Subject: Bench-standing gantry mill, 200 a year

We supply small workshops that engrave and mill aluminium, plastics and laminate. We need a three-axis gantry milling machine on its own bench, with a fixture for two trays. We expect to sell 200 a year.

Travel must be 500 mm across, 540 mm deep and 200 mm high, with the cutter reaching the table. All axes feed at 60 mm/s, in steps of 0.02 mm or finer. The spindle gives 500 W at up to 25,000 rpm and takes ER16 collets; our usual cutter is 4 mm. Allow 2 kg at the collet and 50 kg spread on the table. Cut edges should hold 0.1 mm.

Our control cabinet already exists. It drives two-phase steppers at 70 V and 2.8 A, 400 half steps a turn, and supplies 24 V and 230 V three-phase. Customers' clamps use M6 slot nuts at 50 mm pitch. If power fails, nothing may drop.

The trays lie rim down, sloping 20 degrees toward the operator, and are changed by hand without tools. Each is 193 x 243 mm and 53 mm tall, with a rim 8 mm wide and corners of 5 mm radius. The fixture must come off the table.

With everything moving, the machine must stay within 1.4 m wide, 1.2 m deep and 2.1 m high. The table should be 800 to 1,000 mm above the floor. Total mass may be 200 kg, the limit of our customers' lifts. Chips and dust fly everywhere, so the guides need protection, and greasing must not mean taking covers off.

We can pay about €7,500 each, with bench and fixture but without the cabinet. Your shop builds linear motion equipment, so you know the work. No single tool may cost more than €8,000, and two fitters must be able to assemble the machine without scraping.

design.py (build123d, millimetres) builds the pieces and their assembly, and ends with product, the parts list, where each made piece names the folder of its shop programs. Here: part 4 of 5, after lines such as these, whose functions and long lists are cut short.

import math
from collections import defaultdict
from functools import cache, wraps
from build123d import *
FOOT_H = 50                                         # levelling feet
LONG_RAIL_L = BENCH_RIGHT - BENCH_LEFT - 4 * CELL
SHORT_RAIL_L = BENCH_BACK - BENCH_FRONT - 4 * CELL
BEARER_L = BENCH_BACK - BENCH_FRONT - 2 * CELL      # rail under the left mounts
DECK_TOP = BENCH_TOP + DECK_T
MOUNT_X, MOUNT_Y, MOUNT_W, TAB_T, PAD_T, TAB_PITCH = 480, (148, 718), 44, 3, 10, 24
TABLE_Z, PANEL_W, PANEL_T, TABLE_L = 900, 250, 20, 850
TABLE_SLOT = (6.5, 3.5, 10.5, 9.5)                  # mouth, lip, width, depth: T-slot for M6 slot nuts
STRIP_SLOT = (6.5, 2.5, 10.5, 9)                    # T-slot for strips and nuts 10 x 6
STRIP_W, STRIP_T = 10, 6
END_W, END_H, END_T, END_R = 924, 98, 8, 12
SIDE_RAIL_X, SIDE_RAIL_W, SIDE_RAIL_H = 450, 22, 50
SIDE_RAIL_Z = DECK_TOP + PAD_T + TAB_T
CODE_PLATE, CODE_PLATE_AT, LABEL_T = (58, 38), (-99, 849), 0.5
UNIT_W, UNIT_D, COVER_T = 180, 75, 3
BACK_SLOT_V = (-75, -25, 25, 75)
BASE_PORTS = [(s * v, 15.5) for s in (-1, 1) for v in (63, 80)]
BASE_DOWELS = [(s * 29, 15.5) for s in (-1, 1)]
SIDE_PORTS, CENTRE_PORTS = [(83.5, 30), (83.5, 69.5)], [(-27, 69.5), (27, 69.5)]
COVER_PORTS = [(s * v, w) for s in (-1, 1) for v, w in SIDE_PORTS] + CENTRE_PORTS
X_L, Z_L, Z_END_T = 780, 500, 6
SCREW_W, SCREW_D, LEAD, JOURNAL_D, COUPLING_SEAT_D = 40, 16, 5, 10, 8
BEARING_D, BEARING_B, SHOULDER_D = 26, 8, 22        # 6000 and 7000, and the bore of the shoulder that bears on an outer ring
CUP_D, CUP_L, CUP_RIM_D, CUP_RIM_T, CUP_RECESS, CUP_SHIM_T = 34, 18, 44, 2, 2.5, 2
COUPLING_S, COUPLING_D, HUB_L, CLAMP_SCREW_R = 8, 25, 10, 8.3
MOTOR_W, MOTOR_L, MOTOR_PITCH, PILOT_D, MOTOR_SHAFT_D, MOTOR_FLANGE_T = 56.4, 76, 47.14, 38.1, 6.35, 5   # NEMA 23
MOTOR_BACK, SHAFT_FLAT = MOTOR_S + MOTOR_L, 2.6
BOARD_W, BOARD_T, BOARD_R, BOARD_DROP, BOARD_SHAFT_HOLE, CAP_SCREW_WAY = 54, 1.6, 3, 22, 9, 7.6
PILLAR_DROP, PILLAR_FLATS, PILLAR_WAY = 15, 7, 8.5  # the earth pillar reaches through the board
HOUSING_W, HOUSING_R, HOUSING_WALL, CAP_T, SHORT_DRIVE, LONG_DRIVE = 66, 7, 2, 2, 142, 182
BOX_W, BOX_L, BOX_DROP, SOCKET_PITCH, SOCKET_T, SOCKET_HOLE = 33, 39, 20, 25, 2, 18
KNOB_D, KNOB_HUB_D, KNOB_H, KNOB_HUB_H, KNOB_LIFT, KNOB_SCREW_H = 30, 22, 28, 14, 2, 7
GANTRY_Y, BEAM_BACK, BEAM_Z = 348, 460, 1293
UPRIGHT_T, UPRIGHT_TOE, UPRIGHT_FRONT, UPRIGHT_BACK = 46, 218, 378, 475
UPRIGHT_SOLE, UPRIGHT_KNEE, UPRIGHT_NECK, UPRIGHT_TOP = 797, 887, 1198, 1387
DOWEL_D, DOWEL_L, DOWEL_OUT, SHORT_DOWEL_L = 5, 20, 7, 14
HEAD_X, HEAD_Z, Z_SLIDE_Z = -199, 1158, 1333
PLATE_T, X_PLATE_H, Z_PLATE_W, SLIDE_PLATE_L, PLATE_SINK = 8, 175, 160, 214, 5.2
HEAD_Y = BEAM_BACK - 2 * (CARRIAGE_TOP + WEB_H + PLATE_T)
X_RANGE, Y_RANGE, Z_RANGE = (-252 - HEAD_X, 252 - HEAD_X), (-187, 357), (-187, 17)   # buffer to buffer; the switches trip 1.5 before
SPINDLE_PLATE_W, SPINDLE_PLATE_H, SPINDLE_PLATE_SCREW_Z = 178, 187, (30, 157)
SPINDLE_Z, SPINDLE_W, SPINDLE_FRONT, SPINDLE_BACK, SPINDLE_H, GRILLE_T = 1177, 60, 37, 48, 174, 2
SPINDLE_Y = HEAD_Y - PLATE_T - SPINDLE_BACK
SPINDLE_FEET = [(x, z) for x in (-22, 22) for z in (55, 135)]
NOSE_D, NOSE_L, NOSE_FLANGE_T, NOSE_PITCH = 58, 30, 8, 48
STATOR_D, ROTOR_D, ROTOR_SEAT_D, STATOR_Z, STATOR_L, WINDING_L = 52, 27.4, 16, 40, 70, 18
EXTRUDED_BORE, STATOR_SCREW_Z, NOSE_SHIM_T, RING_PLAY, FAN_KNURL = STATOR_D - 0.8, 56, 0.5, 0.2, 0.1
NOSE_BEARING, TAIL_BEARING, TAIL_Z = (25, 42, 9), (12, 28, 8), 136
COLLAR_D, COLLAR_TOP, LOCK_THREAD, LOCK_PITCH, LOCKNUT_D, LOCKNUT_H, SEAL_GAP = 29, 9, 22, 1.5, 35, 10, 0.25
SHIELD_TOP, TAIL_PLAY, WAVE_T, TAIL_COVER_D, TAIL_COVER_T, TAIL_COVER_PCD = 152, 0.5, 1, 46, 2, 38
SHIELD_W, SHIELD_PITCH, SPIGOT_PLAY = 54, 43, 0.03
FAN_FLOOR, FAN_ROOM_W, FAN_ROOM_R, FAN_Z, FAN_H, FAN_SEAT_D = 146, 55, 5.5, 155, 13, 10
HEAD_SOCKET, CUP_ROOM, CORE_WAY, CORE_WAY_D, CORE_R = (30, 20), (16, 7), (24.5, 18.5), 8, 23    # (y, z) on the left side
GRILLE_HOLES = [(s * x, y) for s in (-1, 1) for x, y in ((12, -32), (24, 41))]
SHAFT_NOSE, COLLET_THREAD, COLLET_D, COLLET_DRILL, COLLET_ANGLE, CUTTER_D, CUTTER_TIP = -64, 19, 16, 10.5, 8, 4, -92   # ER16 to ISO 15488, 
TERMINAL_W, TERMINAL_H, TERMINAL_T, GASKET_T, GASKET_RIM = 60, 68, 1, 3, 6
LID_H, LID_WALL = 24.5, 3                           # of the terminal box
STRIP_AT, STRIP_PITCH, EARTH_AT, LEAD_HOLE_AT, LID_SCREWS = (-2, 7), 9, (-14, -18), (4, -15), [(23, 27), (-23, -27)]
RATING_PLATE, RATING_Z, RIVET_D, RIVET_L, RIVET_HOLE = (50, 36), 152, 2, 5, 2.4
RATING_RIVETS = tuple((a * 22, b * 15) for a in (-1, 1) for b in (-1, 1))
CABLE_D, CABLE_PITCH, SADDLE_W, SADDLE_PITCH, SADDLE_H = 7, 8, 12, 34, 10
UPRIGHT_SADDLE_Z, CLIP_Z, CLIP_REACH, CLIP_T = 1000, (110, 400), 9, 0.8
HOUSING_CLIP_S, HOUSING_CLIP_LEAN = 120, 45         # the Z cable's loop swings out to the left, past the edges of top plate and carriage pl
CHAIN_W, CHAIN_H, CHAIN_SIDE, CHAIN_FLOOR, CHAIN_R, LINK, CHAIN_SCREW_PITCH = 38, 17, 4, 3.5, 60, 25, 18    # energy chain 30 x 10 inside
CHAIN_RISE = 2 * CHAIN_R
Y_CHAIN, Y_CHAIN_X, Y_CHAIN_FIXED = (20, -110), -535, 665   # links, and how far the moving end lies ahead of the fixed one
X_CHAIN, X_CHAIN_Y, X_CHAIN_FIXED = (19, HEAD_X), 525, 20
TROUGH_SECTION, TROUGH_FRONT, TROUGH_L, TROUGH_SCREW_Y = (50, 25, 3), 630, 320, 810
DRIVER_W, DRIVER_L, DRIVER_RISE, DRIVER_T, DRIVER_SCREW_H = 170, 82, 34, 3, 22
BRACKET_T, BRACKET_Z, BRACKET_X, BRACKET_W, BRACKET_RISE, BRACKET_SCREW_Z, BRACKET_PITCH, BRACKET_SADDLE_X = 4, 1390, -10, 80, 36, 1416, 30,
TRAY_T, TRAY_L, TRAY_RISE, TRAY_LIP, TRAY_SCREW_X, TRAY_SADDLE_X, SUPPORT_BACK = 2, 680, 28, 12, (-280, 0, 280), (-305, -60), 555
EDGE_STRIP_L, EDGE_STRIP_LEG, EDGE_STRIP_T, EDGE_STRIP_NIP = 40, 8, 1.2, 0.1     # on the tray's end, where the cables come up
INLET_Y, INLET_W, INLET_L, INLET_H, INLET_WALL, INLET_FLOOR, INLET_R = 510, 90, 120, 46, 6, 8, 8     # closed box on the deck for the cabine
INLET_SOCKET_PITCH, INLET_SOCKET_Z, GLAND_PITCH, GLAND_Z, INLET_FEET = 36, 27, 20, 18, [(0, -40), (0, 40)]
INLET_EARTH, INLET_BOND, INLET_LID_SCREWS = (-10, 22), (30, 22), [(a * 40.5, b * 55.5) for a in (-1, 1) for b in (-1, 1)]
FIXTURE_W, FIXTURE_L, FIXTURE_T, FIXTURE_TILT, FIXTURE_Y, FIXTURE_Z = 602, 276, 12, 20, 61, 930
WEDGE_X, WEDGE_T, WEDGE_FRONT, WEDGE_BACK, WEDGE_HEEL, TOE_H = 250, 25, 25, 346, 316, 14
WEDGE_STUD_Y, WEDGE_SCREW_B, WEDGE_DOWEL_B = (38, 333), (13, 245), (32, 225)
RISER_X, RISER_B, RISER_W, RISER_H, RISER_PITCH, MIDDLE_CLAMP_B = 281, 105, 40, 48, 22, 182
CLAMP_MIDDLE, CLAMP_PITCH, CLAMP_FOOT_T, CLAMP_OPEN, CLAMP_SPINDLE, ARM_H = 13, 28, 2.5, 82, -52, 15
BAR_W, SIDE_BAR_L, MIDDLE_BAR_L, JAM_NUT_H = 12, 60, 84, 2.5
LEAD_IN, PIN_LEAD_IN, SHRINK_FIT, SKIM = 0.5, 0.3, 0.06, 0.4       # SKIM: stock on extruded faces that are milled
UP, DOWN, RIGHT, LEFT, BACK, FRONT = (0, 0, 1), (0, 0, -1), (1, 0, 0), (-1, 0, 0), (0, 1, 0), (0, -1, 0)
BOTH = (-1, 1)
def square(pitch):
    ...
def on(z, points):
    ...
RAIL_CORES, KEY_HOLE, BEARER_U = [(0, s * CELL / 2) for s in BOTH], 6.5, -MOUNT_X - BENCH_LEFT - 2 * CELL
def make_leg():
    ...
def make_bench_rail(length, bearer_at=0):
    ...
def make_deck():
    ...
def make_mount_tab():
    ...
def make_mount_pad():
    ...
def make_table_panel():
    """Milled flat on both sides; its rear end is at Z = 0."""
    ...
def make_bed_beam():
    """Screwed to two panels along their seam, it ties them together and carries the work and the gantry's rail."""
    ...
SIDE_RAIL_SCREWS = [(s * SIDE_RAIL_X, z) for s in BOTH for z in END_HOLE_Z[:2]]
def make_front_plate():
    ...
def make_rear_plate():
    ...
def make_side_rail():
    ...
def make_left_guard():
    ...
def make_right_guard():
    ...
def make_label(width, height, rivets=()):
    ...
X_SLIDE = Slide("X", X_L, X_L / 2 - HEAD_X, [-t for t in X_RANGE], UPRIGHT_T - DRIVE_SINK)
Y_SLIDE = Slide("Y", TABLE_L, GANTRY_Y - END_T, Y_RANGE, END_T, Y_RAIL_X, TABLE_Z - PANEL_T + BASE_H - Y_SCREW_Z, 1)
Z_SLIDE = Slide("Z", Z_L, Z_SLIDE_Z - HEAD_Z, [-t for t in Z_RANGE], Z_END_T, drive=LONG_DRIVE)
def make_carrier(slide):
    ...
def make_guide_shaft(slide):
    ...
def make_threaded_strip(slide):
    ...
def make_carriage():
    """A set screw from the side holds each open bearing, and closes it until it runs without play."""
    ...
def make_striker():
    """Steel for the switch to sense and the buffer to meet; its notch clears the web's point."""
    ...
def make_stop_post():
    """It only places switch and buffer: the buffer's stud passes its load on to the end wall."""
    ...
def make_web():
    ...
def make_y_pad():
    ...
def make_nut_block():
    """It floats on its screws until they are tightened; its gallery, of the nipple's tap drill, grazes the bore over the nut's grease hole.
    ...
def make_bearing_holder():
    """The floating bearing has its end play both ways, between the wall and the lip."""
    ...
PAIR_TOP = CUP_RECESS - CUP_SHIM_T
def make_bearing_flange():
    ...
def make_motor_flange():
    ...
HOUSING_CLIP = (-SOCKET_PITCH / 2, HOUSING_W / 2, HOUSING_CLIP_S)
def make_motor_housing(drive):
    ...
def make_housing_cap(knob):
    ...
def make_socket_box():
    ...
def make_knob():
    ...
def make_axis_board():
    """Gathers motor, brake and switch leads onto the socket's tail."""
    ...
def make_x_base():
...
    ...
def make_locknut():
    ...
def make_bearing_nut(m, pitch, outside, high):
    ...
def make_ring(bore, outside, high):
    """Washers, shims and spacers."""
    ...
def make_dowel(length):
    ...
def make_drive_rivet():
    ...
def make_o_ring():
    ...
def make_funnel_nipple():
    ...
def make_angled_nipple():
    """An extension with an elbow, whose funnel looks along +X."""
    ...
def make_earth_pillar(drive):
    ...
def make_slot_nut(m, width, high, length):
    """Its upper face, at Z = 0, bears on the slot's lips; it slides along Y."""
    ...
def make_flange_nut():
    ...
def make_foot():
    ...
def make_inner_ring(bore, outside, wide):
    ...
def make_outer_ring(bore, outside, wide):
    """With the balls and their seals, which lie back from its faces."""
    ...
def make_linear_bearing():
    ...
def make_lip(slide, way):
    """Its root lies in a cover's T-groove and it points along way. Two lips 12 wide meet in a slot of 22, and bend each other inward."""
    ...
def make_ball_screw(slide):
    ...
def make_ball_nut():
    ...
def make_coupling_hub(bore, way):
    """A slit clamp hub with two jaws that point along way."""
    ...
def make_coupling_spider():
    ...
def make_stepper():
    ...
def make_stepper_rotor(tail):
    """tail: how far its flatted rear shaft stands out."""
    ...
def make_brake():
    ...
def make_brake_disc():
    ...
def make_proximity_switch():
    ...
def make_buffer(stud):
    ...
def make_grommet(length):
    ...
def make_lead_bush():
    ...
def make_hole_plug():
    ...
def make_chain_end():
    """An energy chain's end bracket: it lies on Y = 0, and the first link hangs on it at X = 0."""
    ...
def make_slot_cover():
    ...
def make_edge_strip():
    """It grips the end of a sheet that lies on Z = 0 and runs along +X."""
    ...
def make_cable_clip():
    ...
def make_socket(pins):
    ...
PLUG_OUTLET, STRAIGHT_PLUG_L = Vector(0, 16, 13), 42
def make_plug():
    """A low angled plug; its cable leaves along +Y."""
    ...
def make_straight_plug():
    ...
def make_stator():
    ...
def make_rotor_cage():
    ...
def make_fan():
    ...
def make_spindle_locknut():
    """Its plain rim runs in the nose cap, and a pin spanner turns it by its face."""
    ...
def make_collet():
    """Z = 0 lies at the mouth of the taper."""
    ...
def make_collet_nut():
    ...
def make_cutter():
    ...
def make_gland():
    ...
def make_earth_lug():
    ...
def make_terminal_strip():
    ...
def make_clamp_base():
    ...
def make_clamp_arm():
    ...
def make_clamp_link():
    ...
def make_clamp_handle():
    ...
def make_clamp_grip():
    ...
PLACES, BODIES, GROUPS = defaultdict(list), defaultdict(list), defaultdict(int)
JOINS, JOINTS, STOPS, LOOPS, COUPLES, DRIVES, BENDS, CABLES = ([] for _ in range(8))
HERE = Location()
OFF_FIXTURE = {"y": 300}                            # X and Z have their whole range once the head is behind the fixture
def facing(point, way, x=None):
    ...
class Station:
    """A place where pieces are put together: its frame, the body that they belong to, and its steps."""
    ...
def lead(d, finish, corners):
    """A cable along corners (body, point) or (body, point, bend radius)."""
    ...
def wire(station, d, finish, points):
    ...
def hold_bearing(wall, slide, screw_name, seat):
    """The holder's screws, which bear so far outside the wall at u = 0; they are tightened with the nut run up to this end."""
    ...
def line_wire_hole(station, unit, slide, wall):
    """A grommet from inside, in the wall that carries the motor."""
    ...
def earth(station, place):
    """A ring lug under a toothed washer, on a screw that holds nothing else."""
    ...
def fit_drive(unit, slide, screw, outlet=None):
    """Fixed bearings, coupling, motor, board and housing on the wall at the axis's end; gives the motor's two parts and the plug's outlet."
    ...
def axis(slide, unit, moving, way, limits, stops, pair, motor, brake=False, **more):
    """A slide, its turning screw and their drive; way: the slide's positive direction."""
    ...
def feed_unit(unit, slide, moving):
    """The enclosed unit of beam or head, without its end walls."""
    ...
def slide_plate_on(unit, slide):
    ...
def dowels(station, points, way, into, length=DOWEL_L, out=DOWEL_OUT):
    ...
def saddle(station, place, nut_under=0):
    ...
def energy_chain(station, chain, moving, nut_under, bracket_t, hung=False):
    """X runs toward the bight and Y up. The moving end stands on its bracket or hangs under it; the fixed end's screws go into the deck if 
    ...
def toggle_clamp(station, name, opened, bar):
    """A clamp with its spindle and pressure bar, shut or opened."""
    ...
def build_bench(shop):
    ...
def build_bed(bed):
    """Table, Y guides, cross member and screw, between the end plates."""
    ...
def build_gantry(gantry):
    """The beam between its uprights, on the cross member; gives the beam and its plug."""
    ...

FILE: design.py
def wire_spindle(spindle, housing):
    """Socket, terminal strip and all cores, while the bore is still open."""
    side = spindle.at(SOCKET_FACE.location)
    side.put("Head socket", HERE, UP, 5)
    side.screws("Button screw M3x8", on(SOCKET_T, square(SOCKET_PITCH)), UP)
    box = spindle.at(TERMINAL_FACE.location)
    plate = box.put("Terminal plate", HERE, UP, 5)
    JOINS.append([box.put("Terminal gasket", Pos(Z=TERMINAL_T), UP, 5), plate, "glue"])
    box.put("Terminal strip", Pos(*STRIP_AT, TERMINAL_T), UP, 5)
    box.screws("Button screw M3x12", on(TERMINAL_T + 5, STRIP_SCREWS), UP)
    JOINS.append([box.put("Grommet 12", Pos(*LEAD_HOLE_AT, TERMINAL_T), UP, 14), housing, "press"])
    earth(box, Pos(*EARTH_AT, TERMINAL_T))
    lid_top = TERMINAL_T + GASKET_T + LID_H
    box.put("Terminal lid", Pos(Z=lid_top - LID_H), UP, LID_H)
    box.several("Lock washer", on(lid_top, LID_SCREWS), UP, 5)         # their teeth earth the lid through its screws
    box.screws("Button screw M4x35", on(lid_top + 0.5, LID_SCREWS), UP)

    # The socket's cores run in glass-fibre sleeving round the ring between baffle and bore; each phase meets its motor lead across one pole.
    (x, y), (way_y, way_z), left = LEAD_HOLE_AT, CORE_WAY, STRIP_AT[0] - 10

    def from_socket(rise):
        around = [Vector(CORE_R, 0, way_z + rise - 4 * (angle < 90)).rotate(Axis.Z, angle) for angle in range(90, -61, -30)]
        return [TERMINAL_FACE.to_local_coords(Vector(p)) for p in [(-SPINDLE_W / 2, way_y + 1, way_z + rise), (-16, way_y - 0.5, way_z + rise), *around]]

    in_ring = CORE_R - SPINDLE_FRONT
    for k, finish in zip((-1, 0, 1), ("red rubber", "blue rubber", "black rubber")):
        pole, dx = STRIP_AT[1] + k * STRIP_PITCH, 1.7 * k
        wire(box, 1.4, finish, [(x + dx, y + 4, in_ring - 1), (x + dx, y + 1.2, in_ring + 2), (x + dx, y + 1.2, 7 + dx), (STRIP_AT[0] + 17, y + 7, 7 + dx), (STRIP_AT[0] + 17, pole, 4), (STRIP_AT[0] + 10, pole, 4)])
        wire(box, 1.4, "grey rubber", from_socket(1.5 * k + 0.75) + [(x + dx, y - 0.8, in_ring), (x + dx, y - 0.8, 9 + dx), (left - 7, y + 4, 9 + dx), (left - 7, pole, 4), (left, pole, 4)])
    wire(box, 1.4, "green rubber", from_socket(-2.25) + [(x, y - 2.6, in_ring), (x, y - 2.6, 6.5), (x - 5.5, EARTH_AT[1], 6.5), (EARTH_AT[0] + 11.5, EARTH_AT[1], 2.6)])
    for rise in (0, 1.2):                           # the thermal switch in the end winding
        wire(spindle, 1, "white rubber", [(-SPINDLE_W / 2, way_y + 2.5, way_z + rise), (-12, way_y + 1.5, way_z + rise), (-2 - 2 * rise, CORE_R - 2.5, way_z + 1.8), (3 - 2 * rise, CORE_R - 2.5, STATOR_Z - WINDING_L)])
    return side


def build_spindle(spindle):
    """Gives the place of its socket."""
    housing = spindle.put("Spindle housing")
    label = spindle.at(RATING_FACE.location)
    JOINS.append([label.put("Rating plate", HERE, UP, 5), housing, "glue"])
    JOINS.extend([pin, housing, "press"] for pin in label.several("Drive rivet", on(LABEL_T, RATING_RIVETS), UP, RIVET_L + 2))
    JOINS.append([spindle.put("Stator", HERE, DOWN, 135), housing, "press"])       # shrunk in: at 120 C the housing's bore opens by twice the fit
    spindle.screws("Set screw M4x10", [(0, -(STATOR_D + SHRINK_FIT) / 2 - 10, STATOR_SCREW_Z)], FRONT)
    socket = wire_spindle(spindle, housing)
    rotor = spindle.aside()
    shaft = rotor.put("Spindle shaft", body="spindle")
    JOINS.append([rotor.put("Rotor cage", HERE, UP, 140, "spindle"), shaft, "press"])       # shrunk onto the bare shaft at 280 C
    # With its cage on, the shaft is balanced in two planes to G2.5 at 25,000 rpm, by drilling the cage's end rings; locknut and fan come balanced.
    for k in (1, 0):                                # back to back
        rotor.bearing("Nose bearing", Pos(Z=NOSE_SEAT + k * NOSE_BEARING[2]), DOWN, 65, "spindle")
    rotor.put("Spindle locknut", Pos(Z=NOSE_SEAT - LOCKNUT_H), DOWN, 48, "spindle")
    nose = spindle.aside()
    nose.put("Nose cap")
    nose.put("Nose shim", Pos(Z=NOSE_SEAT - NOSE_SHIM_T), UP, 30)       # built up so that the bearing ring nips the outer rings by 0.03
    nose.fit("shaft", rotor, UP, 70)
    nose.put("Bearing ring", HERE, UP, 175)
    spindle.fit("rotor", nose, DOWN, 175)
    spindle.screws("Cap screw M4x12", on(NOSE_SINK - NOSE_FLANGE_T, square(NOSE_PITCH)), DOWN)
    tail = spindle.aside()
    tail.put("Tail shield")
    tail.put("Wave spring", Pos(Z=SHIELD_SEAT - WAVE_T), DOWN, 12)
    JOINS.append([tail.bearing("Tail bearing", Pos(Z=TAIL_Z), DOWN, 12, "spindle")[0], shaft, "press"])
    tail.put("Bearing cover", Pos(Z=SHIELD_Z - TAIL_COVER_T), DOWN, 5)
    tail.screws("Button screw M3x8", on(SHIELD_Z - TAIL_COVER_T, TAIL_COVER_HOLES), DOWN)
    spindle.fit("tail shield", tail, UP, 46)
    spindle.several("Button screw M4x12", on(SHIELD_TOP, square(SHIELD_PITCH)), UP, 36)
    JOINS.append([spindle.put("Fan", Pos(Z=FAN_Z), UP, 22, "spindle"), shaft, "press"])
    spindle.put("Grille", Pos(Z=SPINDLE_H), UP, 5)
    spindle.screws("Button screw M3x8", on(SPINDLE_H + GRILLE_T, GRILLE_HOLES), UP)
    collet = spindle.put("Collet", Pos(Z=SHAFT_NOSE), DOWN, 22, "spindle")
    JOINS.append([spindle.put("Cutter", Pos(Z=CUTTER_TIP), DOWN, 22, "spindle"), collet, "clamp"])
    spindle.put("Collet nut", Pos(Z=SHAFT_NOSE), DOWN, 38, "spindle")
    JOINTS.append({"name": "spindle", "type": "hinge", "on": "head", "moves": "spindle", "at": spindle.point((0, 0, 0)), "axis": DOWN})
    # 500 W at 25,000 rpm; the inverter gives half as much again for a minute
    DRIVES.append({"joint": "spindle", "by": ["Stator-1", "Rotor cage-1"], "rated": 0.19, "peak": 0.29, "speed": 150000, "brake": False})
    return socket.frame


def build_head(head):
    """The Z unit with its drive, both carriage plates and the spindle; gives the drive's plug and cable clip, and the spindle's plug."""
    base, stops, pair = feed_unit(head, Z_SLIDE, "saddle")
    for z in SPINDLE_PLATE_SCREW_Z:
        head.unit([("Slot nut M5", facing((v, STRIP_SLOT[1], z), FRONT, RIGHT), None) for v in (BACK_SLOT_V[0], BACK_SLOT_V[-1])], UP, Z_L - z + 12)
    head.put("Z bottom plate", Pos(Z=-Z_END_T), DOWN, 15)
    top = head.aside()
    lid = top.put("Z top plate", Pos(Z=Z_L))
    line_wire_hole(top, head, Z_SLIDE, lid)
    head.fit("top plate", top, UP, 30)
    dowels(head, on(Z_L + Z_END_T, BASE_DOWELS), UP, base, SHORT_DOWEL_L, -0.3)
    for u, way in ((-Z_END_T, DOWN), (Z_L + Z_END_T, UP)):
        head.screws("Sunk screw M6x20", on(u, BASE_PORTS), way)
        head.screws("Sunk screw M4x16", on(u, COVER_PORTS), way)
    hold_bearing(head, Z_SLIDE, "Button screw M6x16", Z_END_T)
    motor, plug = fit_drive(head, Z_SLIDE, pair[0], -65)
    housing_clip = head.at(facing(Vector(HOUSING_CLIP) + (0, SCREW_W, Z_L + Z_END_T), BACK, LEFT) * Rot(Z=HOUSING_CLIP_LEAN))
    for clip in [head.at(facing((-UNIT_W / 2, SIDE_PORTS[0][1], z), LEFT, BACK)) for z in CLIP_Z] + [housing_clip]:
        clip.put("Cable clip", HERE, UP, 5)
        clip.screws("Button screw M3x6", [(0, 0, 2 * CLIP_T)], UP)
    axis(Z_SLIDE, head, "saddle", UP, Z_RANGE, stops, pair, motor, brake=True, after=OFF_FIXTURE)
    plate = slide_plate_on(head, Z_SLIDE)
    plate.put("Z carriage plate", HERE, UP, 10)
    plate.screws("Cap screw M5x12", on(PLATE_T - PLATE_SINK, Z_WEB_SCREWS), UP)
    back = Station(Pos(HEAD_X, BRACKET_Y), "saddle", head.steps)
    pinned = back.aside()
    crossing = pinned.put("X carriage plate", facing((0, PLATE_T, BEAM_Z), FRONT, LEFT))
    dowels(pinned, [(x, PLATE_T, BEAM_Z + z) for x, z in JOIN_DOWELS], BACK, crossing, SHORT_DOWEL_L, -1)
    back.fit("pinned plate", pinned, BACK, 10)
    back.screws("Sunk screw M6x16", [(x, PLATE_T, BEAM_Z + z) for x, z in JOIN_SCREWS], BACK)
    bracket = back.at(Pos(BRACKET_X, 0, BRACKET_Z))
    bracket.put("Cable bracket", HERE, BACK, 5)
    bracket.screws("Cap screw M5x12", [(x, BRACKET_T, z) for x, z in BRACKET[4]], BACK)
    mount = head.aside()
    spindle = Station(Pos(HEAD_X, SPINDLE_Y, SPINDLE_Z), "head", mount.steps)
    socket = Station(build_spindle(spindle), "head", head.steps)
    mount.put("Spindle plate", facing((0, 0, 0), FRONT, RIGHT), BACK, 5)
    spindle.screws("Sunk screw M6x20", [(x, SPINDLE_BACK + PLATE_T, z) for x, z in SPINDLE_FEET], BACK)
    head.fit("spindle", mount, FRONT, 10)
    head.screws("Black cap screw M5x16", [(v, -PLATE_T, z) for v, z in SPINDLE_PLATE_SCREWS], FRONT)
    socket.put("Spindle plug", HERE, UP, 12)
    return plug, housing_clip, socket


def build_fixture(shop):
    fixture = shop.aside()
    fixture.unit([("Wedge", facing((s * WEDGE_X - WEDGE_T / 2, 0, TABLE_Z), RIGHT, BACK), None) for s in BOTH])
    slope = fixture.at(FIXTURE)
    plate = slope.aside()
    dowels(plate, [(s * WEDGE_X, b, -FIXTURE_T) for s in BOTH for b in WEDGE_DOWEL_B], DOWN, plate.put("Fixture plate"), SHORT_DOWEL_L)
    plate.unit([("Riser", Pos(s * RISER_X, RISER_B), None) for s in BOTH], UP, 5)
    plate.screws("Sunk screw M6x25", on(-FIXTURE_T, RISER_SCREWS), DOWN)
    slope.fit("fixture plate", plate, UP, 12)
    slope.screws("Cap screw M6x16", [(s * WEDGE_X, b, -7) for s in BOTH for b in WEDGE_SCREW_B], UP)
    for s, name in zip(BOTH, ("left clamp", "right clamp")):
        toggle_clamp(slope.at(facing((s * (RISER_X - CLAMP_MIDDLE), RISER_B, RISER_H), (0, -s, 0), (s, 0, 0))), name, False, "Side pressure bar")
    toggle_clamp(slope.at(facing((0, MIDDLE_CLAMP_B - CLAMP_MIDDLE, 0), RIGHT, BACK)), "middle clamp", True, "Middle pressure bar")
    studs = [(s * WEDGE_X, y) for s in BOTH for y in WEDGE_STUD_Y]
    for y in WEDGE_STUD_Y:                          # dropped into the gates at the rear, and slid forward
        shop.unit([("Slot nut M6", Pos(s * WEDGE_X, y, TABLE_Z - TABLE_SLOT[1]), None) for s in BOTH])
        shop.by_way_of((0, END_T + TABLE_L - 11 - y, 0), (0, 0, 15))
    shop.screws("Stud M6x35", on(TABLE_Z - TABLE_SLOT[3] + 0.6 + 35, studs), UP)
    shop.fit("fixture", fixture, UP, 30)
    for y, out in zip(WEDGE_STUD_Y, (-60, TABLE_L)):
        for name, z in (("Washer M6", TOE_H), ("Nut M6", TOE_H + 1.6)):
            shop.unit([(name, Pos(s * WEDGE_X, y, TABLE_Z + z), None) for s in BOTH])
            shop.by_way_of((0, 0, 14), (0, out, 0))


def build_inlet(shop, frame_lug):
    """The closed box for the cabinet's three plugs, with its earth and the bond to the bed."""
    box = shop.aside(Pos(Y_CHAIN_X, INLET_Y, DECK_TOP))
    box.put("Inlet box")
    box.unit([(name, facing(p, LEFT, BACK), None) for name, p in zip(("Spindle socket", "Cabinet socket", "Cabinet socket"), INLET_SOCKETS)], LEFT, 5)
    box.screws("Button screw M3x8", [(x - SOCKET_T, y, z) for x, y, z in INLET_SOCKET_SCREWS], LEFT)
    for p in INLET_GLANDS:
        box.put("Cable gland", facing(p, BACK, UP), BACK, 10)
    inner, outer = earth(box, Pos(*INLET_EARTH, INLET_FLOOR) * Rot(Z=180)), earth(box, facing((INLET_W / 2, *INLET_BOND), RIGHT, BACK))
    shop.fit("inlet box", box, UP, 10)
    box = shop.at(box.frame)
    box.several("Cap screw M5x16", on(INLET_FLOOR, INLET_FEET), UP, INLET_H + 10)
    box.put("Inlet lid", Pos(Z=INLET_H), UP, 5)
    box.screws("Button screw M3x8", on(INLET_H + CAP_T, INLET_LID_SCREWS), UP)
    x, y, z = INLET_SOCKETS[0]
    lead(1.4, "green rubber", [("frame", p) for p in (inner, box.point((x + 15, INLET_EARTH[1], INLET_FLOOR + 1.6)), box.point((x + 15, y, z - 6)), box.point((x, y, z - 6)))])
    beside, behind, lying = Y_CHAIN_X + TROUGH_SECTION[0] / 2 + 3, frame_lug[1] + 6, DECK_TOP + 1.3
    bond = [outer, Vector(outer) + (0, 40, 0), (beside, TROUGH_FRONT, lying), (beside, behind, lying), (frame_lug[0], behind, lying), (*frame_lug[:2], frame_lug[2] - 8), frame_lug]
    lead(2.5, "green rubber", [("frame", p) for p in bond])


def fit_chains(shop):
    """Both energy chains."""
    trough = shop.at(facing((Y_CHAIN_X, TROUGH_FRONT, DECK_TOP), BACK, LEFT))
    trough.put("Chain trough", HERE, BACK, 10)
    trough.screws("Sunk screw M4x12", [(0, TROUGH_SECTION[2], TROUGH_SCREW_Y - TROUGH_FRONT)], BACK)
    energy_chain(shop.at(facing((Y_CHAIN_X, Y_CHAIN_FIXED, Y_CHAIN_Z), RIGHT, BACK)), Y_CHAIN, "gantry", 0, DRIVER_T)
    energy_chain(shop.at(facing((X_CHAIN_FIXED, X_CHAIN_Y, X_CHAIN_Z), FRONT, RIGHT), "gantry"), X_CHAIN, "saddle", TRAY_T, BRACKET_T, hung=True)
    saddle(shop.at(HERE, "saddle"), facing((HEAD_X + BRACKET_SADDLE_X, X_CHAIN_Y, BRACKET_Z), DOWN, BACK), BRACKET_T)

def lay_cables(x_plug, z_plug, z_clip, spindle_plug):
    """From the inlet box through the Y chain, up behind the left upright, and through the X chain behind the beam."""
    y_low, x_low, tray, hung = Y_CHAIN_Z + CHAIN_H / 2, X_CHAIN_Z + CHAIN_H / 2, X_CHAIN_Z + CABLE_D / 2, BRACKET_Z - CABLE_D / 2
    y_bight, x_bight = Y_CHAIN_FIXED + chain_bight(*Y_CHAIN) + CHAIN_R, X_CHAIN_FIXED + chain_bight(*X_CHAIN) + CHAIN_R
    y_high, x_high, post, mouth = y_low + CHAIN_RISE, x_low + CHAIN_RISE, UPRIGHT_BACK + 3.2, X_CHAIN_FIXED - LINK
    strip = EDGE_STRIP_LEG + 2 - TRAY_L / 2
    into = lambda plug: [(plug.body, plug.point(PLUG_OUTLET + Vector(0, before, 0))) for before in (30, 0)]
    for k, socket, gland in zip((-1, 0, 1), INLET_SOCKETS, INLET_GLANDS):
        out = CABLE_PITCH * k
        x, back, up, y = Y_CHAIN_X + out, UPRIGHT_BACK + 20 + out, out - (X_L + UPRIGHT_T) / 2, X_CHAIN_Y - 4 - out
        socket, gland = (Vector(p) + (Y_CHAIN_X, INLET_Y, DECK_TOP) for p in (socket, gland))
        way = [("frame", socket), ("frame", (gland.X, socket.Y, gland.Z), 22), ("frame", gland + (0, 30, 0), 40), ("frame", (x, TROUGH_FRONT, y_low), 40),
               ("frame", (x, y_bight, y_low), CHAIN_R), ("gantry", (x, y_bight, y_high), CHAIN_R), ("gantry", (x, back, y_high), 30 - out), ("gantry", (up, back, y_high), 24),
               ("gantry", (up, post, UPRIGHT_SADDLE_Z - 20), 60), ("gantry", (up, post, UPRIGHT_NECK - 50), 40), ("gantry", (up, y, UPRIGHT_NECK + 5), 40)]
        chain = [("gantry", (up, y, tray + EDGE_STRIP_T), 30), ("gantry", (strip, y, tray + EDGE_STRIP_T), 40), ("gantry", (TRAY_SADDLE_X[0] - SADDLE_W, y, tray), 40),
                 ("gantry", (mouth - 40, y, tray), 60), ("gantry", (mouth - 10, y, x_low), 60), ("gantry", (x_bight, y, x_low), CHAIN_R), ("saddle", (x_bight, y, x_high), CHAIN_R),
                 ("saddle", (HEAD_X + mouth - 4, y, x_high), 40), ("saddle", (HEAD_X + BRACKET_SADDLE_X + 11, y, hung), 40)]
        if k > 0:
            way += [("gantry", (up, y, BEAM_Z), 30), ("gantry", (-584, 472, BEAM_Z), 40)] + into(x_plug)
        elif k == 0:
            clipped = [("head", z_clip.point((CLIP_REACH, along, CABLE_D / 2 + CLIP_T)), 40) for along in (-40, 78)]
            way += chain + [("saddle", (HEAD_X - 90, y, hung), 40), ("saddle", (HEAD_X - 90, y, 1600), 80)] + clipped + into(z_plug)
        else:
            side, clips, plug = HEAD_X - UNIT_W / 2 - CABLE_D / 2 - CLIP_T, HEAD_Y + SIDE_PORTS[0][1] + CLIP_REACH, Vector(spindle_plug.point((0, 0, STRAIGHT_PLUG_L)))
            way += chain + [("saddle", (side, y, hung), 44), ("saddle", (side, y, 1660), 80), ("head", (side, clips, 1660), 80), ("head", (side, clips, plug.Z), 40), ("head", (side, plug.Y, plug.Z), 21.5), ("head", plug)]
        lead(CABLE_D, "black rubber", way)


def put_together():
    shop = Station()
    mounts = build_bench(shop)
    bed = shop.aside()
    end_plates, frame_lug = build_bed(bed)
    beam, x_plug = build_gantry(bed.at(HERE, "gantry"))
    for s in BOTH:
        side = bed.aside()
        side.put("Side rail", facing((s * SIDE_RAIL_X, END_T, SIDE_RAIL_Z), BACK, LEFT))
        side.unit([("Mount tab", Pos(x, y, SIDE_RAIL_Z - TAB_T) * Rot(Z=90 - 90 * s), None) for x, y in mounts if x * s > 0], DOWN, 5)
        side.screws("Sunk screw M4x12", [(s * SIDE_RAIL_X, y + k * TAB_PITCH / 2, SIDE_RAIL_Z - TAB_T) for y in MOUNT_Y for k in BOTH], DOWN)
        bed.fit("side rail", side, (s, 0, 0), 30)
    for end in end_plates:
        end.screws("Button screw M6x20", on(END_T, SIDE_RAIL_SCREWS), UP)
    shop.fit("machine", bed, UP, 30)
    shop.several("Locknut M8", on(SIDE_RAIL_Z, mounts), UP, 16)      # run down until they just nip the rubber pads
    head = shop.aside(Pos(HEAD_X, HEAD_Y, HEAD_Z), "head")
    z_plug, z_clip, spindle_plug = build_head(head)
    shop.fit("head", head, FRONT, 190)              # it hangs on the two dowels of the lower web while its screws are started
    slide_plate_on(Station(beam.frame, steps=shop.steps), X_SLIDE).screws("Cap screw M5x12", on(PLATE_T - PLATE_SINK, WEB_SCREWS), UP)
    build_inlet(shop, frame_lug)
    fit_chains(shop)
    build_fixture(shop)
    lay_cables(x_plug, z_plug, z_clip, spindle_plug)
    return shop.steps


# ================================================================ parts list
PROFILE, PLATE, SHEET, STEEL = "aluminium 6063-T6", "aluminium 6061-T6", "aluminium 5052-H32", "mild steel S235"
ANODISED, BARE, BLACK, GREEN, BROWN = "anodised aluminium", "aluminium", "black paint", "#86b58a paint", "#5a3426 paint"
MADE = {
    "Leg": (PROFILE, ANODISED),
    "Long rail": (PROFILE, ANODISED),
    "Short rail": (PROFILE, ANODISED),
    "Bearer": (PROFILE, ANODISED),
    "Deck": ("phenolic laminate", "#d2c56e plastic"),
    "Mount pad": ("rubber NBR", "black rubber"),
    "Mount tab": (STEEL, "zinc steel"),
    "Table panel": (PROFILE, ANODISED),
    "Bed beam": (PROFILE, ANODISED),
    "Front plate": (PLATE, ANODISED),
    "Rear plate": (PLATE, ANODISED),
    "Side rail": (PROFILE, ANODISED),
    "Left guard": ("acrylic", "clear"),
    "Right guard": ("acrylic", "clear"),
    "Code plate": ("stainless steel 304", "stainless steel"),
    "X shaft carrier": (PROFILE, ANODISED),
    "X threaded strip": (STEEL, "zinc steel"),
    "Y shaft carrier": (PROFILE, ANODISED),
    "Y threaded strip": (STEEL, "zinc steel"),
    "Z shaft carrier": (PROFILE, ANODISED),
    "Z threaded strip": (STEEL, "zinc steel"),
    "Carriage": (PROFILE, ANODISED),
    "Striker": (STEEL, "zinc steel"),
    "Stop post": (PLATE, BARE),
    "Web": (PLATE, BARE),
    "Y pad": (PLATE, BARE),
    "Nut block": (PLATE, BARE),
    "Bearing holder": (PLATE, BARE),
    "Bearing flange": (PLATE, BARE),
    "Motor flange": (PLATE, ANODISED),
    "Motor housing": (PROFILE, ANODISED),
    "Long motor housing": (PROFILE, ANODISED),
    "Housing cap": (SHEET, ANODISED),
    "Knob cap": (SHEET, ANODISED),
    "Socket box": ("acetal (POM)", "black plastic"),
    "Knob": (PLATE, ANODISED),
    "Axis board": ("FR4", "green plastic"),
    "X base": (PROFILE, ANODISED),
    "Z base": (PROFILE, ANODISED),
    "X side cover": (PROFILE, ANODISED),
    "X centre cover": (PROFILE, ANODISED),
    "Z side cover": (PROFILE, ANODISED),
    "Z centre cover": (PROFILE, ANODISED),
    "Z clip cover": (PROFILE, ANODISED),
    "Z top plate": (PLATE, ANODISED),
    "Z bottom plate": (PLATE, ANODISED),
    "X carriage plate": (STEEL, BLACK),
    "Z carriage plate": (STEEL, BLACK),
    "Cross member": (PROFILE, ANODISED),
    "Left upright": ("aluminium A356", BLACK),
    "Right upright": ("aluminium A356", BLACK),
    "Cable bracket": (SHEET, BARE),
    "Cable tray": (SHEET, BARE),
    "Short saddle": ("acetal (POM)", "black plastic"),
    "Chain driver": (SHEET, BARE),
    "Chain trough": (PROFILE, BARE),
    "Inlet box": (PLATE, BARE),
    "Inlet lid": (SHEET, BARE),
    "Spindle plate": (PLATE, BARE),
    "Spindle housing": (PROFILE, GREEN),
    "Nose cap": (PLATE, GREEN),
    "Bearing ring": (PLATE, BARE),
    "Tail shield": (PLATE, BARE),
    "Bearing cover": (SHEET, BARE),
    "Spindle shaft": ("alloy steel 42CrMo4", "steel"),
    "Grille": (SHEET, GREEN),
    "Rating plate": ("stainless steel 304", "stainless steel"),
    "Terminal plate": (SHEET, BARE),
    "Terminal gasket": ("rubber NBR", "black rubber"),
    "Terminal lid": (PLATE, BARE),
    "Fixture plate": (PLATE, BARE),
    "Wedge": (STEEL, BROWN),
    "Riser": (STEEL, BROWN),
    "Side pressure bar": (PLATE, BARE),
    "Middle pressure bar": (PLATE, BARE),
}
STEPPER, BRAKE = "two-phase stepper motor NEMA 23, 1.8 N m, 2.8 A a phase, 18 W, with tapped rear cover", "spring-applied brake 0.5 N m, 24 V 6 W"
COUPLING, TOGGLE = "backlash-free jaw coupling 25 x 30 with clamp hubs", "horizontal toggle clamp, 900 N"
SOCKET, LIP = "keyed round flange socket M22, 9 poles and earth, 250 V 5 A", "rubber sealing lip 12 wide with T-root, by the metre"
SPINDLE_MOTOR = "frameless three-phase spindle motor, 230 V 500 W, 11,000 to 25,000 rpm, with a normally closed thermal switch in its winding"
SPINDLE_SOCKET = "keyed round flange socket M22, 5 poles and earth, 400 V 10 A"
PLUG_THREAD = [{"male": False, "d": 22, "pitch": 1, "from": [0, 0, 4], "to": [0, 0, 12]}]
STANDARDS = {"Cap screw": "ISO4762", "Black cap screw": "ISO4762", "Button screw": "ISO7380", "Sunk screw": "ISO10642", "Set screw": "ISO4026", "Stud": "ROD",
             "Dowel": "ISO2338", "Nut": "ISO4032", "Thin nut": "ISO4035", "Locknut": "ISO7040", "Washer": "ISO7089", "O-ring": "ORING"}
# Where these clamp less than their diameter, they stretch too little to stay tight by themselves: they are ordered ready coated.
COATED = ("Black cap screw M5x16", "Button screw M3x8", "Button screw M4x12", "Button screw M5x10", "Button screw M5x12", "Button screw M8x20", "Cap screw M5x12")


def bought(name, finish, grams, threads=(), **more):
    return {"bought": name, "finish": finish, "grams": grams, **({"threads": threads} if threads else {}), **more}


def standard(name):
    kind, _, size = name.rpartition(" ")
    lock = ", pre-coated with thread lock to DIN 267-27" if name in COATED else ""
    return {"bought": f"{STANDARDS[kind]} {size}{lock}", "finish": "black rubber" if kind == "O-ring" else "blackened steel" if kind.startswith(("Black", "Set")) else "zinc steel"}


def male(d, pitch, start, end):
    return [{"male": True, "d": d, "pitch": pitch, "from": [0, 0, start], "to": [0, 0, end]}]


def lock_thread(slide):
    return male(JOURNAL_D, 0.75, slide.length + slide.wall + PAIR_TOP - 1, slide.length + slide.wall + COUPLING_S - 0.5)


def tapped_in(part):
    return [{"male": False, "d": h["tap"], "pitch": h["pitch"], "from": p, "to": tuple(Vector(p) + Vector(h["way"]) * h["thread"])} for h in part.holes if "tap" in h for p in h["at"]]


def guide_shaft(slide):
    return bought(f"hardened and ground linear shaft 12 h6 x {slide.guide_l}, 60 HRC, tapped M4 and chamfered", "steel", round(0.88 * slide.guide_l), tapped_in(make_guide_shaft(slide)), material="hardened shaft steel")


def stop_screw(stud, grams):
    return bought(f"steel stop screw M6 x {stud} with hexagon collar and polyurethane head 12, 90 Shore A", "zinc steel", grams, male(6, 1, 0, -stud))


def earth_pillar(drive, grams):
    return bought(f"brass hexagon pillar M4 x {drive - PILLAR_DROP - MOTOR_BACK}, male and female", "brass", grams, male(4, 0.7, 0, -6) + tapped_in(make_earth_pillar(drive)))


if __name__ == "__main__":
    order = put_together()
    assembly = Compound(children=[
        *[at * make_leg() for at in PLACES["Leg"]],  # Leg
        *[at * make_bench_rail(LONG_RAIL_L, BEARER_U) for at in PLACES["Long rail"]],  # Long rail
        *[at * make_bench_rail(SHORT_RAIL_L) for at in PLACES["Short rail"]],  # Short rail
        *[at * make_bench_rail(BEARER_L) for at in PLACES["Bearer"]],  # Bearer
        *[at * make_deck() for at in PLACES["Deck"]],  # Deck
        *[at * make_mount_pad() for at in PLACES["Mount pad"]],  # Mount pad
        *[at * make_mount_tab() for at in PLACES["Mount tab"]],  # Mount tab
        *[at * make_table_panel() for at in PLACES["Table panel"]],  # Table panel
        *[at * make_bed_beam() for at in PLACES["Bed beam"]],  # Bed beam
        *[at * make_front_plate() for at in PLACES["Front plate"]],  # Front plate
        *[at * make_rear_plate() for at in PLACES["Rear plate"]],  # Rear plate
        *[at * make_side_rail() for at in PLACES["Side rail"]],  # Side rail
        *[at * make_left_guard() for at in PLACES["Left guard"]],  # Left guard
        *[at * make_right_guard() for at in PLACES["Right guard"]],  # Right guard
        *[at * make_label(*CODE_PLATE) for at in PLACES["Code plate"]],  # Code plate
        *[at * make_carrier(X_SLIDE) for at in PLACES["X shaft carrier"]],  # X shaft carrier
        *[at * make_guide_shaft(X_SLIDE) for at in PLACES["X guide shaft"]],  # X guide shaft
        *[at * make_threaded_strip(X_SLIDE) for at in PLACES["X threaded strip"]],  # X threaded strip
        *[at * make_carrier(Y_SLIDE) for at in PLACES["Y shaft carrier"]],  # Y shaft carrier
        *[at * make_guide_shaft(Y_SLIDE) for at in PLACES["Y guide shaft"]],  # Y guide shaft
        *[at * make_threaded_strip(Y_SLIDE) for at in PLACES["Y threaded strip"]],  # Y threaded strip
        *[at * make_carrier(Z_SLIDE) for at in PLACES["Z shaft carrier"]],  # Z shaft carrier
        *[at * make_guide_shaft(Z_SLIDE) for at in PLACES["Z guide shaft"]],  # Z guide shaft
        *[at * make_threaded_strip(Z_SLIDE) for at in PLACES["Z threaded strip"]],  # Z threaded strip
        *[at * make_carriage() for at in PLACES["Carriage"]],  # Carriage
        *[at * make_striker() for at in PLACES["Striker"]],  # Striker
        *[at * make_stop_post() for at in PLACES["Stop post"]],  # Stop post
        *[at * make_web() for at in PLACES["Web"]],  # Web
        *[at * make_y_pad() for at in PLACES["Y pad"]],  # Y pad
        *[at * make_nut_block() for at in PLACES["Nut block"]],  # Nut block
        *[at * make_bearing_holder() for at in PLACES["Bearing holder"]],  # Bearing holder
        *[at * make_bearing_flange() for at in PLACES["Bearing flange"]],  # Bearing flange
        *[at * make_motor_flange() for at in PLACES["Motor flange"]],  # Motor flange
        *[at * make_motor_housing(SHORT_DRIVE) for at in PLACES["Motor housing"]],  # Motor housing
        *[at * make_motor_housing(LONG_DRIVE) for at in PLACES["Long motor housing"]],  # Long motor housing
        *[at * make_housing_cap(False) for at in PLACES["Housing cap"]],  # Housing cap
        *[at * make_housing_cap(True) for at in PLACES["Knob cap"]],  # Knob cap
        *[at * make_socket_box() for at in PLACES["Socket box"]],  # Socket box
        *[at * make_knob() for at in PLACES["Knob"]],  # Knob
        *[at * make_axis_board() for at in PLACES["Axis board"]],  # Axis board
        *[at * make_x_base() for at in PLACES["X base"]],  # X base
        *[at * make_z_base() for at in PLACES["Z base"]],  # Z base
        *[at * make_side_cover(X_L) for at in PLACES["X side cover"]],  # X side cover
        *[at * make_centre_cover(X_L) for at in PLACES["X centre cover"]],  # X centre cover
        *[at * make_side_cover(Z_L, False) for at in PLACES["Z side cover"]],  # Z side cover
        *[at * make_centre_cover(Z_L) for at in PLACES["Z centre cover"]],  # Z centre cover
        *[at * make_side_cover(Z_L, True, CLIP_Z) for at in PLACES["Z clip cover"]],  # Z clip cover
        *[at * make_z_top_plate() for at in PLACES["Z top plate"]],  # Z top plate
        *[at * make_z_bottom_plate() for at in PLACES["Z bottom plate"]],  # Z bottom plate
        *[at * make_x_plate() for at in PLACES["X carriage plate"]],  # X carriage plate
        *[at * make_z_plate() for at in PLACES["Z carriage plate"]],  # Z carriage plate
        *[at * make_cross_member() for at in PLACES["Cross member"]],  # Cross member
        *[at * make_left_upright() for at in PLACES["Left upright"]],  # Left upright
        *[at * make_right_upright() for at in PLACES["Right upright"]],  # Right upright
        *[at * make_cable_bracket() for at in PLACES["Cable bracket"]],  # Cable bracket
        *[at * make_cable_tray() for at in PLACES["Cable tray"]],  # Cable tray
        *[at * make_cable_saddle() for at in PLACES["Short saddle"]],  # Short saddle
        *[at * make_chain_driver() for at in PLACES["Chain driver"]],  # Chain driver
        *[at * make_chain_trough() for at in PLACES["Chain trough"]],  # Chain trough
        *[at * make_inlet_box() for at in PLACES["Inlet box"]],  # Inlet box
        *[at * make_inlet_lid() for at in PLACES["Inlet lid"]],  # Inlet lid
        *[at * make_spindle_plate() for at in PLACES["Spindle plate"]],  # Spindle plate
        *[at * make_spindle_housing() for at in PLACES["Spindle housing"]],  # Spindle housing
        *[at * make_nose_cap() for at in PLACES["Nose cap"]],  # Nose cap
        *[at * make_bearing_ring() for at in PLACES["Bearing ring"]],  # Bearing ring
        *[at * make_tail_shield() for at in PLACES["Tail shield"]],  # Tail shield
        *[at * make_bearing_cover() for at in PLACES["Bearing cover"]],  # Bearing cover
        *[at * make_spindle_shaft() for at in PLACES["Spindle shaft"]],  # Spindle shaft
        *[at * make_grille() for at in PLACES["Grille"]],  # Grille
        *[at * make_label(*RATING_PLATE, RATING_RIVETS) for at in PLACES["Rating plate"]],  # Rating plate
        *[at * make_terminal_plate() for at in PLACES["Terminal plate"]],  # Terminal plate
        *[at * make_terminal_gasket() for at in PLACES["Terminal gasket"]],  # Terminal gasket
        *[at * make_terminal_lid() for at in PLACES["Terminal lid"]],  # Terminal lid
        *[at * make_fixture_plate() for at in PLACES["Fixture plate"]],  # Fixture plate
        *[at * make_wedge() for at in PLACES["Wedge"]],  # Wedge
        *[at * make_riser() for at in PLACES["Riser"]],  # Riser
        *[at * make_pressure_bar(SIDE_BAR_L) for at in PLACES["Side pressure bar"]],  # Side pressure bar
        *[at * make_pressure_bar(MIDDLE_BAR_L) for at in PLACES["Middle pressure bar"]],  # Middle pressure bar
        *[at * make_foot() for at in PLACES["Levelling foot"]],  # Levelling foot
        *[at * make_linear_bearing() for at in PLACES["Linear bearing"]],  # Linear bearing
        *[at * make_buffer(25) for at in PLACES["Buffer M6x25"]],  # Buffer M6x25
        *[at * make_buffer(40) for at in PLACES["Buffer M6x40"]],  # Buffer M6x40
        *[at * make_buffer(45) for at in PLACES["Buffer M6x45"]],  # Buffer M6x45
        *[at * make_proximity_switch() for at in PLACES["Proximity switch"]],  # Proximity switch
        *[at * make_ball_screw(X_SLIDE) for at in PLACES["X ball screw"]],  # X ball screw
        *[at * make_ball_nut() for at in PLACES["X ball nut"]],  # X ball nut
        *[at * make_ball_screw(Y_SLIDE) for at in PLACES["Y ball screw"]],  # Y ball screw
        *[at * make_ball_nut() for at in PLACES["Y ball nut"]],  # Y ball nut
        *[at * make_ball_screw(Z_SLIDE) for at in PLACES["Z ball screw"]],  # Z ball screw
        *[at * make_ball_nut() for at in PLACES["Z ball nut"]],  # Z ball nut
        *[at * make_lip(X_SLIDE, 1) for at in PLACES["X lip"]],  # X lip
        *[at * make_lip(X_SLIDE, -1) for at in PLACES["X counter lip"]],  # X counter lip
        *[at * make_lip(Z_SLIDE, 1) for at in PLACES["Z lip"]],  # Z lip
        *[at * make_lip(Z_SLIDE, -1) for at in PLACES["Z counter lip"]],  # Z counter lip
        *[at * make_inner_ring(JOURNAL_D, BEARING_D, BEARING_B) for at in PLACES["Fixed bearing inner ring"]],  # Fixed bearing inner ring
        *[at * make_outer_ring(JOURNAL_D, BEARING_D, BEARING_B) for at in PLACES["Fixed bearing outer ring"]],  # Fixed bearing outer ring
        *[at * make_inner_ring(JOURNAL_D, BEARING_D, BEARING_B) for at in PLACES["Floating bearing inner ring"]],  # Floating bearing inner ring
        *[at * make_outer_ring(JOURNAL_D, BEARING_D, BEARING_B) for at in PLACES["Floating bearing outer ring"]],  # Floating bearing outer ring
        *[at * make_inner_ring(*NOSE_BEARING) for at in PLACES["Nose bearing inner ring"]],  # Nose bearing inner ring
        *[at * make_outer_ring(*NOSE_BEARING) for at in PLACES["Nose bearing outer ring"]],  # Nose bearing outer ring
        *[at * make_inner_ring(*TAIL_BEARING) for at in PLACES["Tail bearing inner ring"]],  # Tail bearing inner ring
        *[at * make_outer_ring(*TAIL_BEARING) for at in PLACES["Tail bearing outer ring"]],  # Tail bearing outer ring
        *[at * make_coupling_hub(COUPLING_SEAT_D, 1) for at in PLACES["Coupling screw hub"]],  # Coupling screw hub
        *[at * make_coupling_spider() for at in PLACES["Coupling spider"]],  # Coupling spider
        *[at * make_coupling_hub(MOTOR_SHAFT_D, -1) for at in PLACES["Coupling motor hub"]],  # Coupling motor hub
        *[at * make_stepper() for at in PLACES["Stepper"]],  # Stepper
        *[at * make_stepper_rotor(0) for at in PLACES["Stepper rotor"]],  # Stepper rotor
        *[at * make_stepper() for at in PLACES["Z stepper"]],  # Z stepper
        *[at * make_stepper_rotor(LONG_DRIVE + KNOB_LIFT + 14 - MOTOR_BACK) for at in PLACES["Z stepper rotor"]],  # Z stepper rotor
        *[at * make_brake() for at in PLACES["Brake"]],  # Brake
        *[at * make_brake_disc() for at in PLACES["Brake disc"]],  # Brake disc
        *[at * make_ring(3.2, 6, SHORT_DRIVE - BOARD_DROP - MOTOR_BACK) for at in PLACES["Short spacer"]],  # Short spacer
        *[at * make_ring(3.2, 6, LONG_DRIVE - BOARD_DROP - MOTOR_BACK) for at in PLACES["Long spacer"]],  # Long spacer
        *[at * make_ring(4.3, 7, SHORT_DRIVE - CAP_T - MOTOR_BACK) for at in PLACES["Short sleeve"]],  # Short sleeve
        *[at * make_ring(4.3, 7, LONG_DRIVE - CAP_T - MOTOR_BACK) for at in PLACES["Long sleeve"]],  # Long sleeve
        *[at * make_earth_pillar(SHORT_DRIVE) for at in PLACES["Short earth pillar"]],  # Short earth pillar
        *[at * make_earth_pillar(LONG_DRIVE) for at in PLACES["Long earth pillar"]],  # Long earth pillar
        *[at * make_grommet(6) for at in PLACES["Grommet 6"]],  # Grommet 6
        *[at * make_grommet(8) for at in PLACES["Grommet 8"]],  # Grommet 8
        *[at * make_grommet(12) for at in PLACES["Grommet 12"]],  # Grommet 12
        *[at * make_grommet(14) for at in PLACES["Grommet 14"]],  # Grommet 14
        *[at * make_slot_cover() for at in PLACES["Slot cover"]],  # Slot cover
        *[at * make_hole_plug() for at in PLACES["Hole plug"]],  # Hole plug
        *[at * make_lead_bush() for at in PLACES["Lead bush"]],  # Lead bush
        *[at * make_funnel_nipple() for at in PLACES["Funnel nipple"]],  # Funnel nipple
        *[at * make_angled_nipple() for at in PLACES["Angled nipple"]],  # Angled nipple
        *[at * make_o_ring() for at in PLACES["O-ring 5x1.5"]],  # O-ring 5x1.5
        *[at * make_chain_end() for at in PLACES["Chain end"]],  # Chain end
        *[at * make_edge_strip() for at in PLACES["Edge strip"]],  # Edge strip
        *[at * make_cable_clip() for at in PLACES["Cable clip"]],  # Cable clip
        *[at * make_ring(19, BEARING_D - 0.1, CUP_SHIM_T) for at in PLACES["Screw shim"]],  # Screw shim
        *[at * make_ring(37, NOSE_BEARING[1] - 0.1, NOSE_SHIM_T) for at in PLACES["Nose shim"]],  # Nose shim
        *[at * make_bearing_nut(JOURNAL_D, 0.75, 18, 5.2) for at in PLACES["Screw locknut"]],  # Screw locknut
        *[at * make_socket(6) for at in PLACES["Spindle socket"]],  # Spindle socket
        *[at * make_socket(6) for at in PLACES["Head socket"]],  # Head socket
        *[at * make_straight_plug() for at in PLACES["Spindle plug"]],  # Spindle plug
        *[at * make_earth_lug() for at in PLACES["Earth lug"]],  # Earth lug
        *[at * make_ring(4.3, 8, 0.5) for at in PLACES["Lock washer"]],  # Lock washer
        *[at * make_socket(10) for at in PLACES["Cabinet socket"]],  # Cabinet socket
        *[at * make_ring(23, 27.6, WAVE_T) for at in PLACES["Wave spring"]],  # Wave spring
        *[at * make_socket(10) for at in PLACES["Socket"]],  # Socket
        *[at * make_plug() for at in PLACES["Plug"]],  # Plug
        *[at * make_stator() for at in PLACES["Stator"]],  # Stator
        *[at * make_rotor_cage() for at in PLACES["Rotor cage"]],  # Rotor cage
        *[at * make_fan() for at in PLACES["Fan"]],  # Fan
        *[at * make_spindle_locknut() for at in PLACES["Spindle locknut"]],  # Spindle locknut
        *[at * make_collet() for at in PLACES["Collet"]],  # Collet
        *[at * make_collet_nut() for at in PLACES["Collet nut"]],  # Collet nut
        *[at * make_cutter() for at in PLACES["Cutter"]],  # Cutter
        *[at * make_gland() for at in PLACES["Cable gland"]],  # Cable gland
        *[at * make_terminal_strip() for at in PLACES["Terminal strip"]],  # Terminal strip
        *[at * make_drive_rivet() for at in PLACES["Drive rivet"]],  # Drive rivet
        *[at * make_shoulder_screw() for at in PLACES["Shoulder screw"]],  # Shoulder screw
        *[at * make_clamp_base() for at in PLACES["Clamp base"]],  # Clamp base
        *[at * make_clamp_arm() for at in PLACES["Clamp arm"]],  # Clamp arm
        *[at * make_clamp_link() for at in PLACES["Clamp link"]],  # Clamp link
        *[at * make_clamp_handle() for at in PLACES["Clamp handle"]],  # Clamp handle
        *[at * make_clamp_grip() for at in PLACES["Clamp grip"]],  # Clamp grip
        *[at * make_flange_nut() for at in PLACES["Flange nut M5"]],  # Flange nut M5
        *[at * make_slot_nut(5, STRIP_W, STRIP_T, 20) for at in PLACES["Slot nut M5"]],  # Slot nut M5
        *[at * make_slot_nut(6, STRIP_W, 5.7, 20) for at in PLACES["Slot nut M6"]],  # Slot nut M6
        *[at * make_slot_nut(8, 13, 7, 22) for at in PLACES["Slot nut M8"]],  # Slot nut M8
        *[at * make_dowel(SHORT_DOWEL_L) for at in PLACES["Dowel 5x14"]],  # Dowel 5x14
        *[at * make_dowel(DOWEL_L) for at in PLACES["Dowel 5x20"]],  # Dowel 5x20
        *[at * make_nut(5, 8, 4.7) for at in PLACES["Nut M5"]],  # Nut M5
        *[at * make_nut(6, 10, 5.2) for at in PLACES["Nut M6"]],  # Nut M6
        *[at * make_locknut() for at in PLACES["Locknut M8"]],  # Locknut M8
        *[at * make_nut(12, 18, 10.8) for at in PLACES["Nut M12"]],  # Nut M12
        *[at * make_nut(8, 13, 4) for at in PLACES["Thin nut M8x1"]],  # Thin nut M8x1
        *[at * make_nut(8, 13, 4) for at in PLACES["Thin nut M8"]],  # Thin nut M8
        *[at * make_nut(6, 10, 3) for at in PLACES["Thin nut M6"]],  # Thin nut M6
        *[at * make_nut(5, 8, JAM_NUT_H) for at in PLACES["Thin nut M5"]],  # Thin nut M5
        *[at * make_ring(8.4, 16, 1.6) for at in PLACES["Washer M8"]],  # Washer M8
        *[at * make_ring(6.4, 12, 1.6) for at in PLACES["Washer M6"]],  # Washer M6
        *[at * make_cap_screw(5, 16) for at in PLACES["Black cap screw M5x16"]],  # Black cap screw M5x16
        *[at * make_button_screw(3, 6) for at in PLACES["Button screw M3x6"]],  # Button screw M3x6
        *[at * make_button_screw(3, 8) for at in PLACES["Button screw M3x8"]],  # Button screw M3x8
        *[at * make_button_screw(3, 12) for at in PLACES["Button screw M3x12"]],  # Button screw M3x12
        *[at * make_button_screw(4, 8) for at in PLACES["Button screw M4x8"]],  # Button screw M4x8
        *[at * make_button_screw(4, 10) for at in PLACES["Button screw M4x10"]],  # Button screw M4x10
        *[at * make_button_screw(4, 12) for at in PLACES["Button screw M4x12"]],  # Button screw M4x12
        *[at * make_button_screw(4, 35) for at in PLACES["Button screw M4x35"]],  # Button screw M4x35
        *[at * make_button_screw(5, 10) for at in PLACES["Button screw M5x10"]],  # Button screw M5x10
        *[at * make_button_screw(5, 12) for at in PLACES["Button screw M5x12"]],  # Button screw M5x12
        *[at * make_button_screw(5, 16) for at in PLACES["Button screw M5x16"]],  # Button screw M5x16
        *[at * make_button_screw(6, 16) for at in PLACES["Button screw M6x16"]],  # Button screw M6x16
        *[at * make_button_screw(6, 20) for at in PLACES["Button screw M6x20"]],  # Button screw M6x20
        *[at * make_button_screw(8, 20) for at in PLACES["Button screw M8x20"]],  # Button screw M8x20
        *[at * make_cap_screw(3, 10) for at in PLACES["Cap screw M3x10"]],  # Cap screw M3x10
        *[at * make_cap_screw(3, 35) for at in PLACES["Cap screw M3x35"]],  # Cap screw M3x35
        *[at * make_cap_screw(3, 45) for at in PLACES["Cap screw M3x45"]],  # Cap screw M3x45
        *[at * make_cap_screw(3, 50) for at in PLACES["Cap screw M3x50"]],  # Cap screw M3x50
        *[at * make_cap_screw(4, 12) for at in PLACES["Cap screw M4x12"]],  # Cap screw M4x12
        *[at * make_cap_screw(4, 16) for at in PLACES["Cap screw M4x16"]],  # Cap screw M4x16
        *[at * make_cap_screw(4, 25) for at in PLACES["Cap screw M4x25"]],  # Cap screw M4x25
        *[at * make_cap_screw(4, 30) for at in PLACES["Cap screw M4x30"]],  # Cap screw M4x30
        *[at * make_cap_screw(4, 70) for at in PLACES["Cap screw M4x70"]],  # Cap screw M4x70
        *[at * make_cap_screw(5, 12) for at in PLACES["Cap screw M5x12"]],  # Cap screw M5x12
        *[at * make_cap_screw(5, 16) for at in PLACES["Cap screw M5x16"]],  # Cap screw M5x16
        *[at * make_cap_screw(5, 20) for at in PLACES["Cap screw M5x20"]],  # Cap screw M5x20
        *[at * make_cap_screw(5, 40) for at in PLACES["Cap screw M5x40"]],  # Cap screw M5x40

        *[at * make_cap_screw(5, 50) for at in PLACES["Cap screw M5x50"]],  # Cap screw M5x50
        *[at * make_cap_screw(6, 16) for at in PLACES["Cap screw M6x16"]],  # Cap screw M6x16
        *[at * make_cap_screw(6, 25) for at in PLACES["Cap screw M6x25"]],  # Cap screw M6x25
        *[at * make_cap_screw(6, 30) for at in PLACES["Cap screw M6x30"]],  # Cap screw M6x30
        *[at * make_set_screw(4, 4) for at in PLACES["Set screw M4x4"]],  # Set screw M4x4
        *[at * make_set_screw(4, 8) for at in PLACES["Set screw M4x8"]],  # Set screw M4x8
        *[at * make_set_screw(4, 10) for at in PLACES["Set screw M4x10"]],  # Set screw M4x10
        *[at * make_set_screw(5, 5) for at in PLACES["Set screw M5x5"]],  # Set screw M5x5
        *[at * make_stud(5, 45) for at in PLACES["Stud M5x45"]],  # Stud M5x45
        *[at * make_stud(5, 55) for at in PLACES["Stud M5x55"]],  # Stud M5x55
        *[at * make_stud(6, 35) for at in PLACES["Stud M6x35"]],  # Stud M6x35
        *[at * make_sunk_screw(4, 12) for at in PLACES["Sunk screw M4x12"]],  # Sunk screw M4x12
        *[at * make_sunk_screw(4, 16) for at in PLACES["Sunk screw M4x16"]],  # Sunk screw M4x16
        *[at * make_sunk_screw(5, 16) for at in PLACES["Sunk screw M5x16"]],  # Sunk screw M5x16
        *[at * make_sunk_screw(6, 16) for at in PLACES["Sunk screw M6x16"]],  # Sunk screw M6x16
        *[at * make_sunk_screw(6, 20) for at in PLACES["Sunk screw M6x20"]],  # Sunk screw M6x20
        *[at * make_sunk_screw(6, 25) for at in PLACES["Sunk screw M6x25"]],  # Sunk screw M6x25
        *[at * make_sunk_screw(8, 20) for at in PLACES["Sunk screw M8x20"]],  # Sunk screw M8x20
        *[at * make_sunk_screw(8, 35) for at in PLACES["Sunk screw M8x35"]],  # Sunk screw M8x35
    ])
    product = {
        "name": "isel moving-gantry CNC mill, 500 x 540 x 200",
        "yearly": 200,
        "pieces": {
            **{name: {"folder": name.lower().replace(" ", "_"), "material": material, "finish": finish} for name, (material, finish) in MADE.items()},
            "Middle pressure bar": {"folder": "middle_pressure_bar", "material": PLATE, "finish": BARE, "threads": tapped_in(make_pressure_bar(MIDDLE_BAR_L))},
            "Levelling foot": bought("levelling foot M12, 60 across", "zinc steel", 190, male(12, 1.75, 18, FOOT_H + 29)),
            "X guide shaft": guide_shaft(X_SLIDE),
            "Y guide shaft": guide_shaft(Y_SLIDE),
            "Z guide shaft": guide_shaft(Z_SLIDE),
            "Linear bearing": bought("open linear ball bearing LME12U-OP, 12 x 22 x 32, with one seal, which looks outward", "steel", 35),
            "Buffer M6x25": stop_screw(25, 7),
            "Buffer M6x40": stop_screw(40, 10),
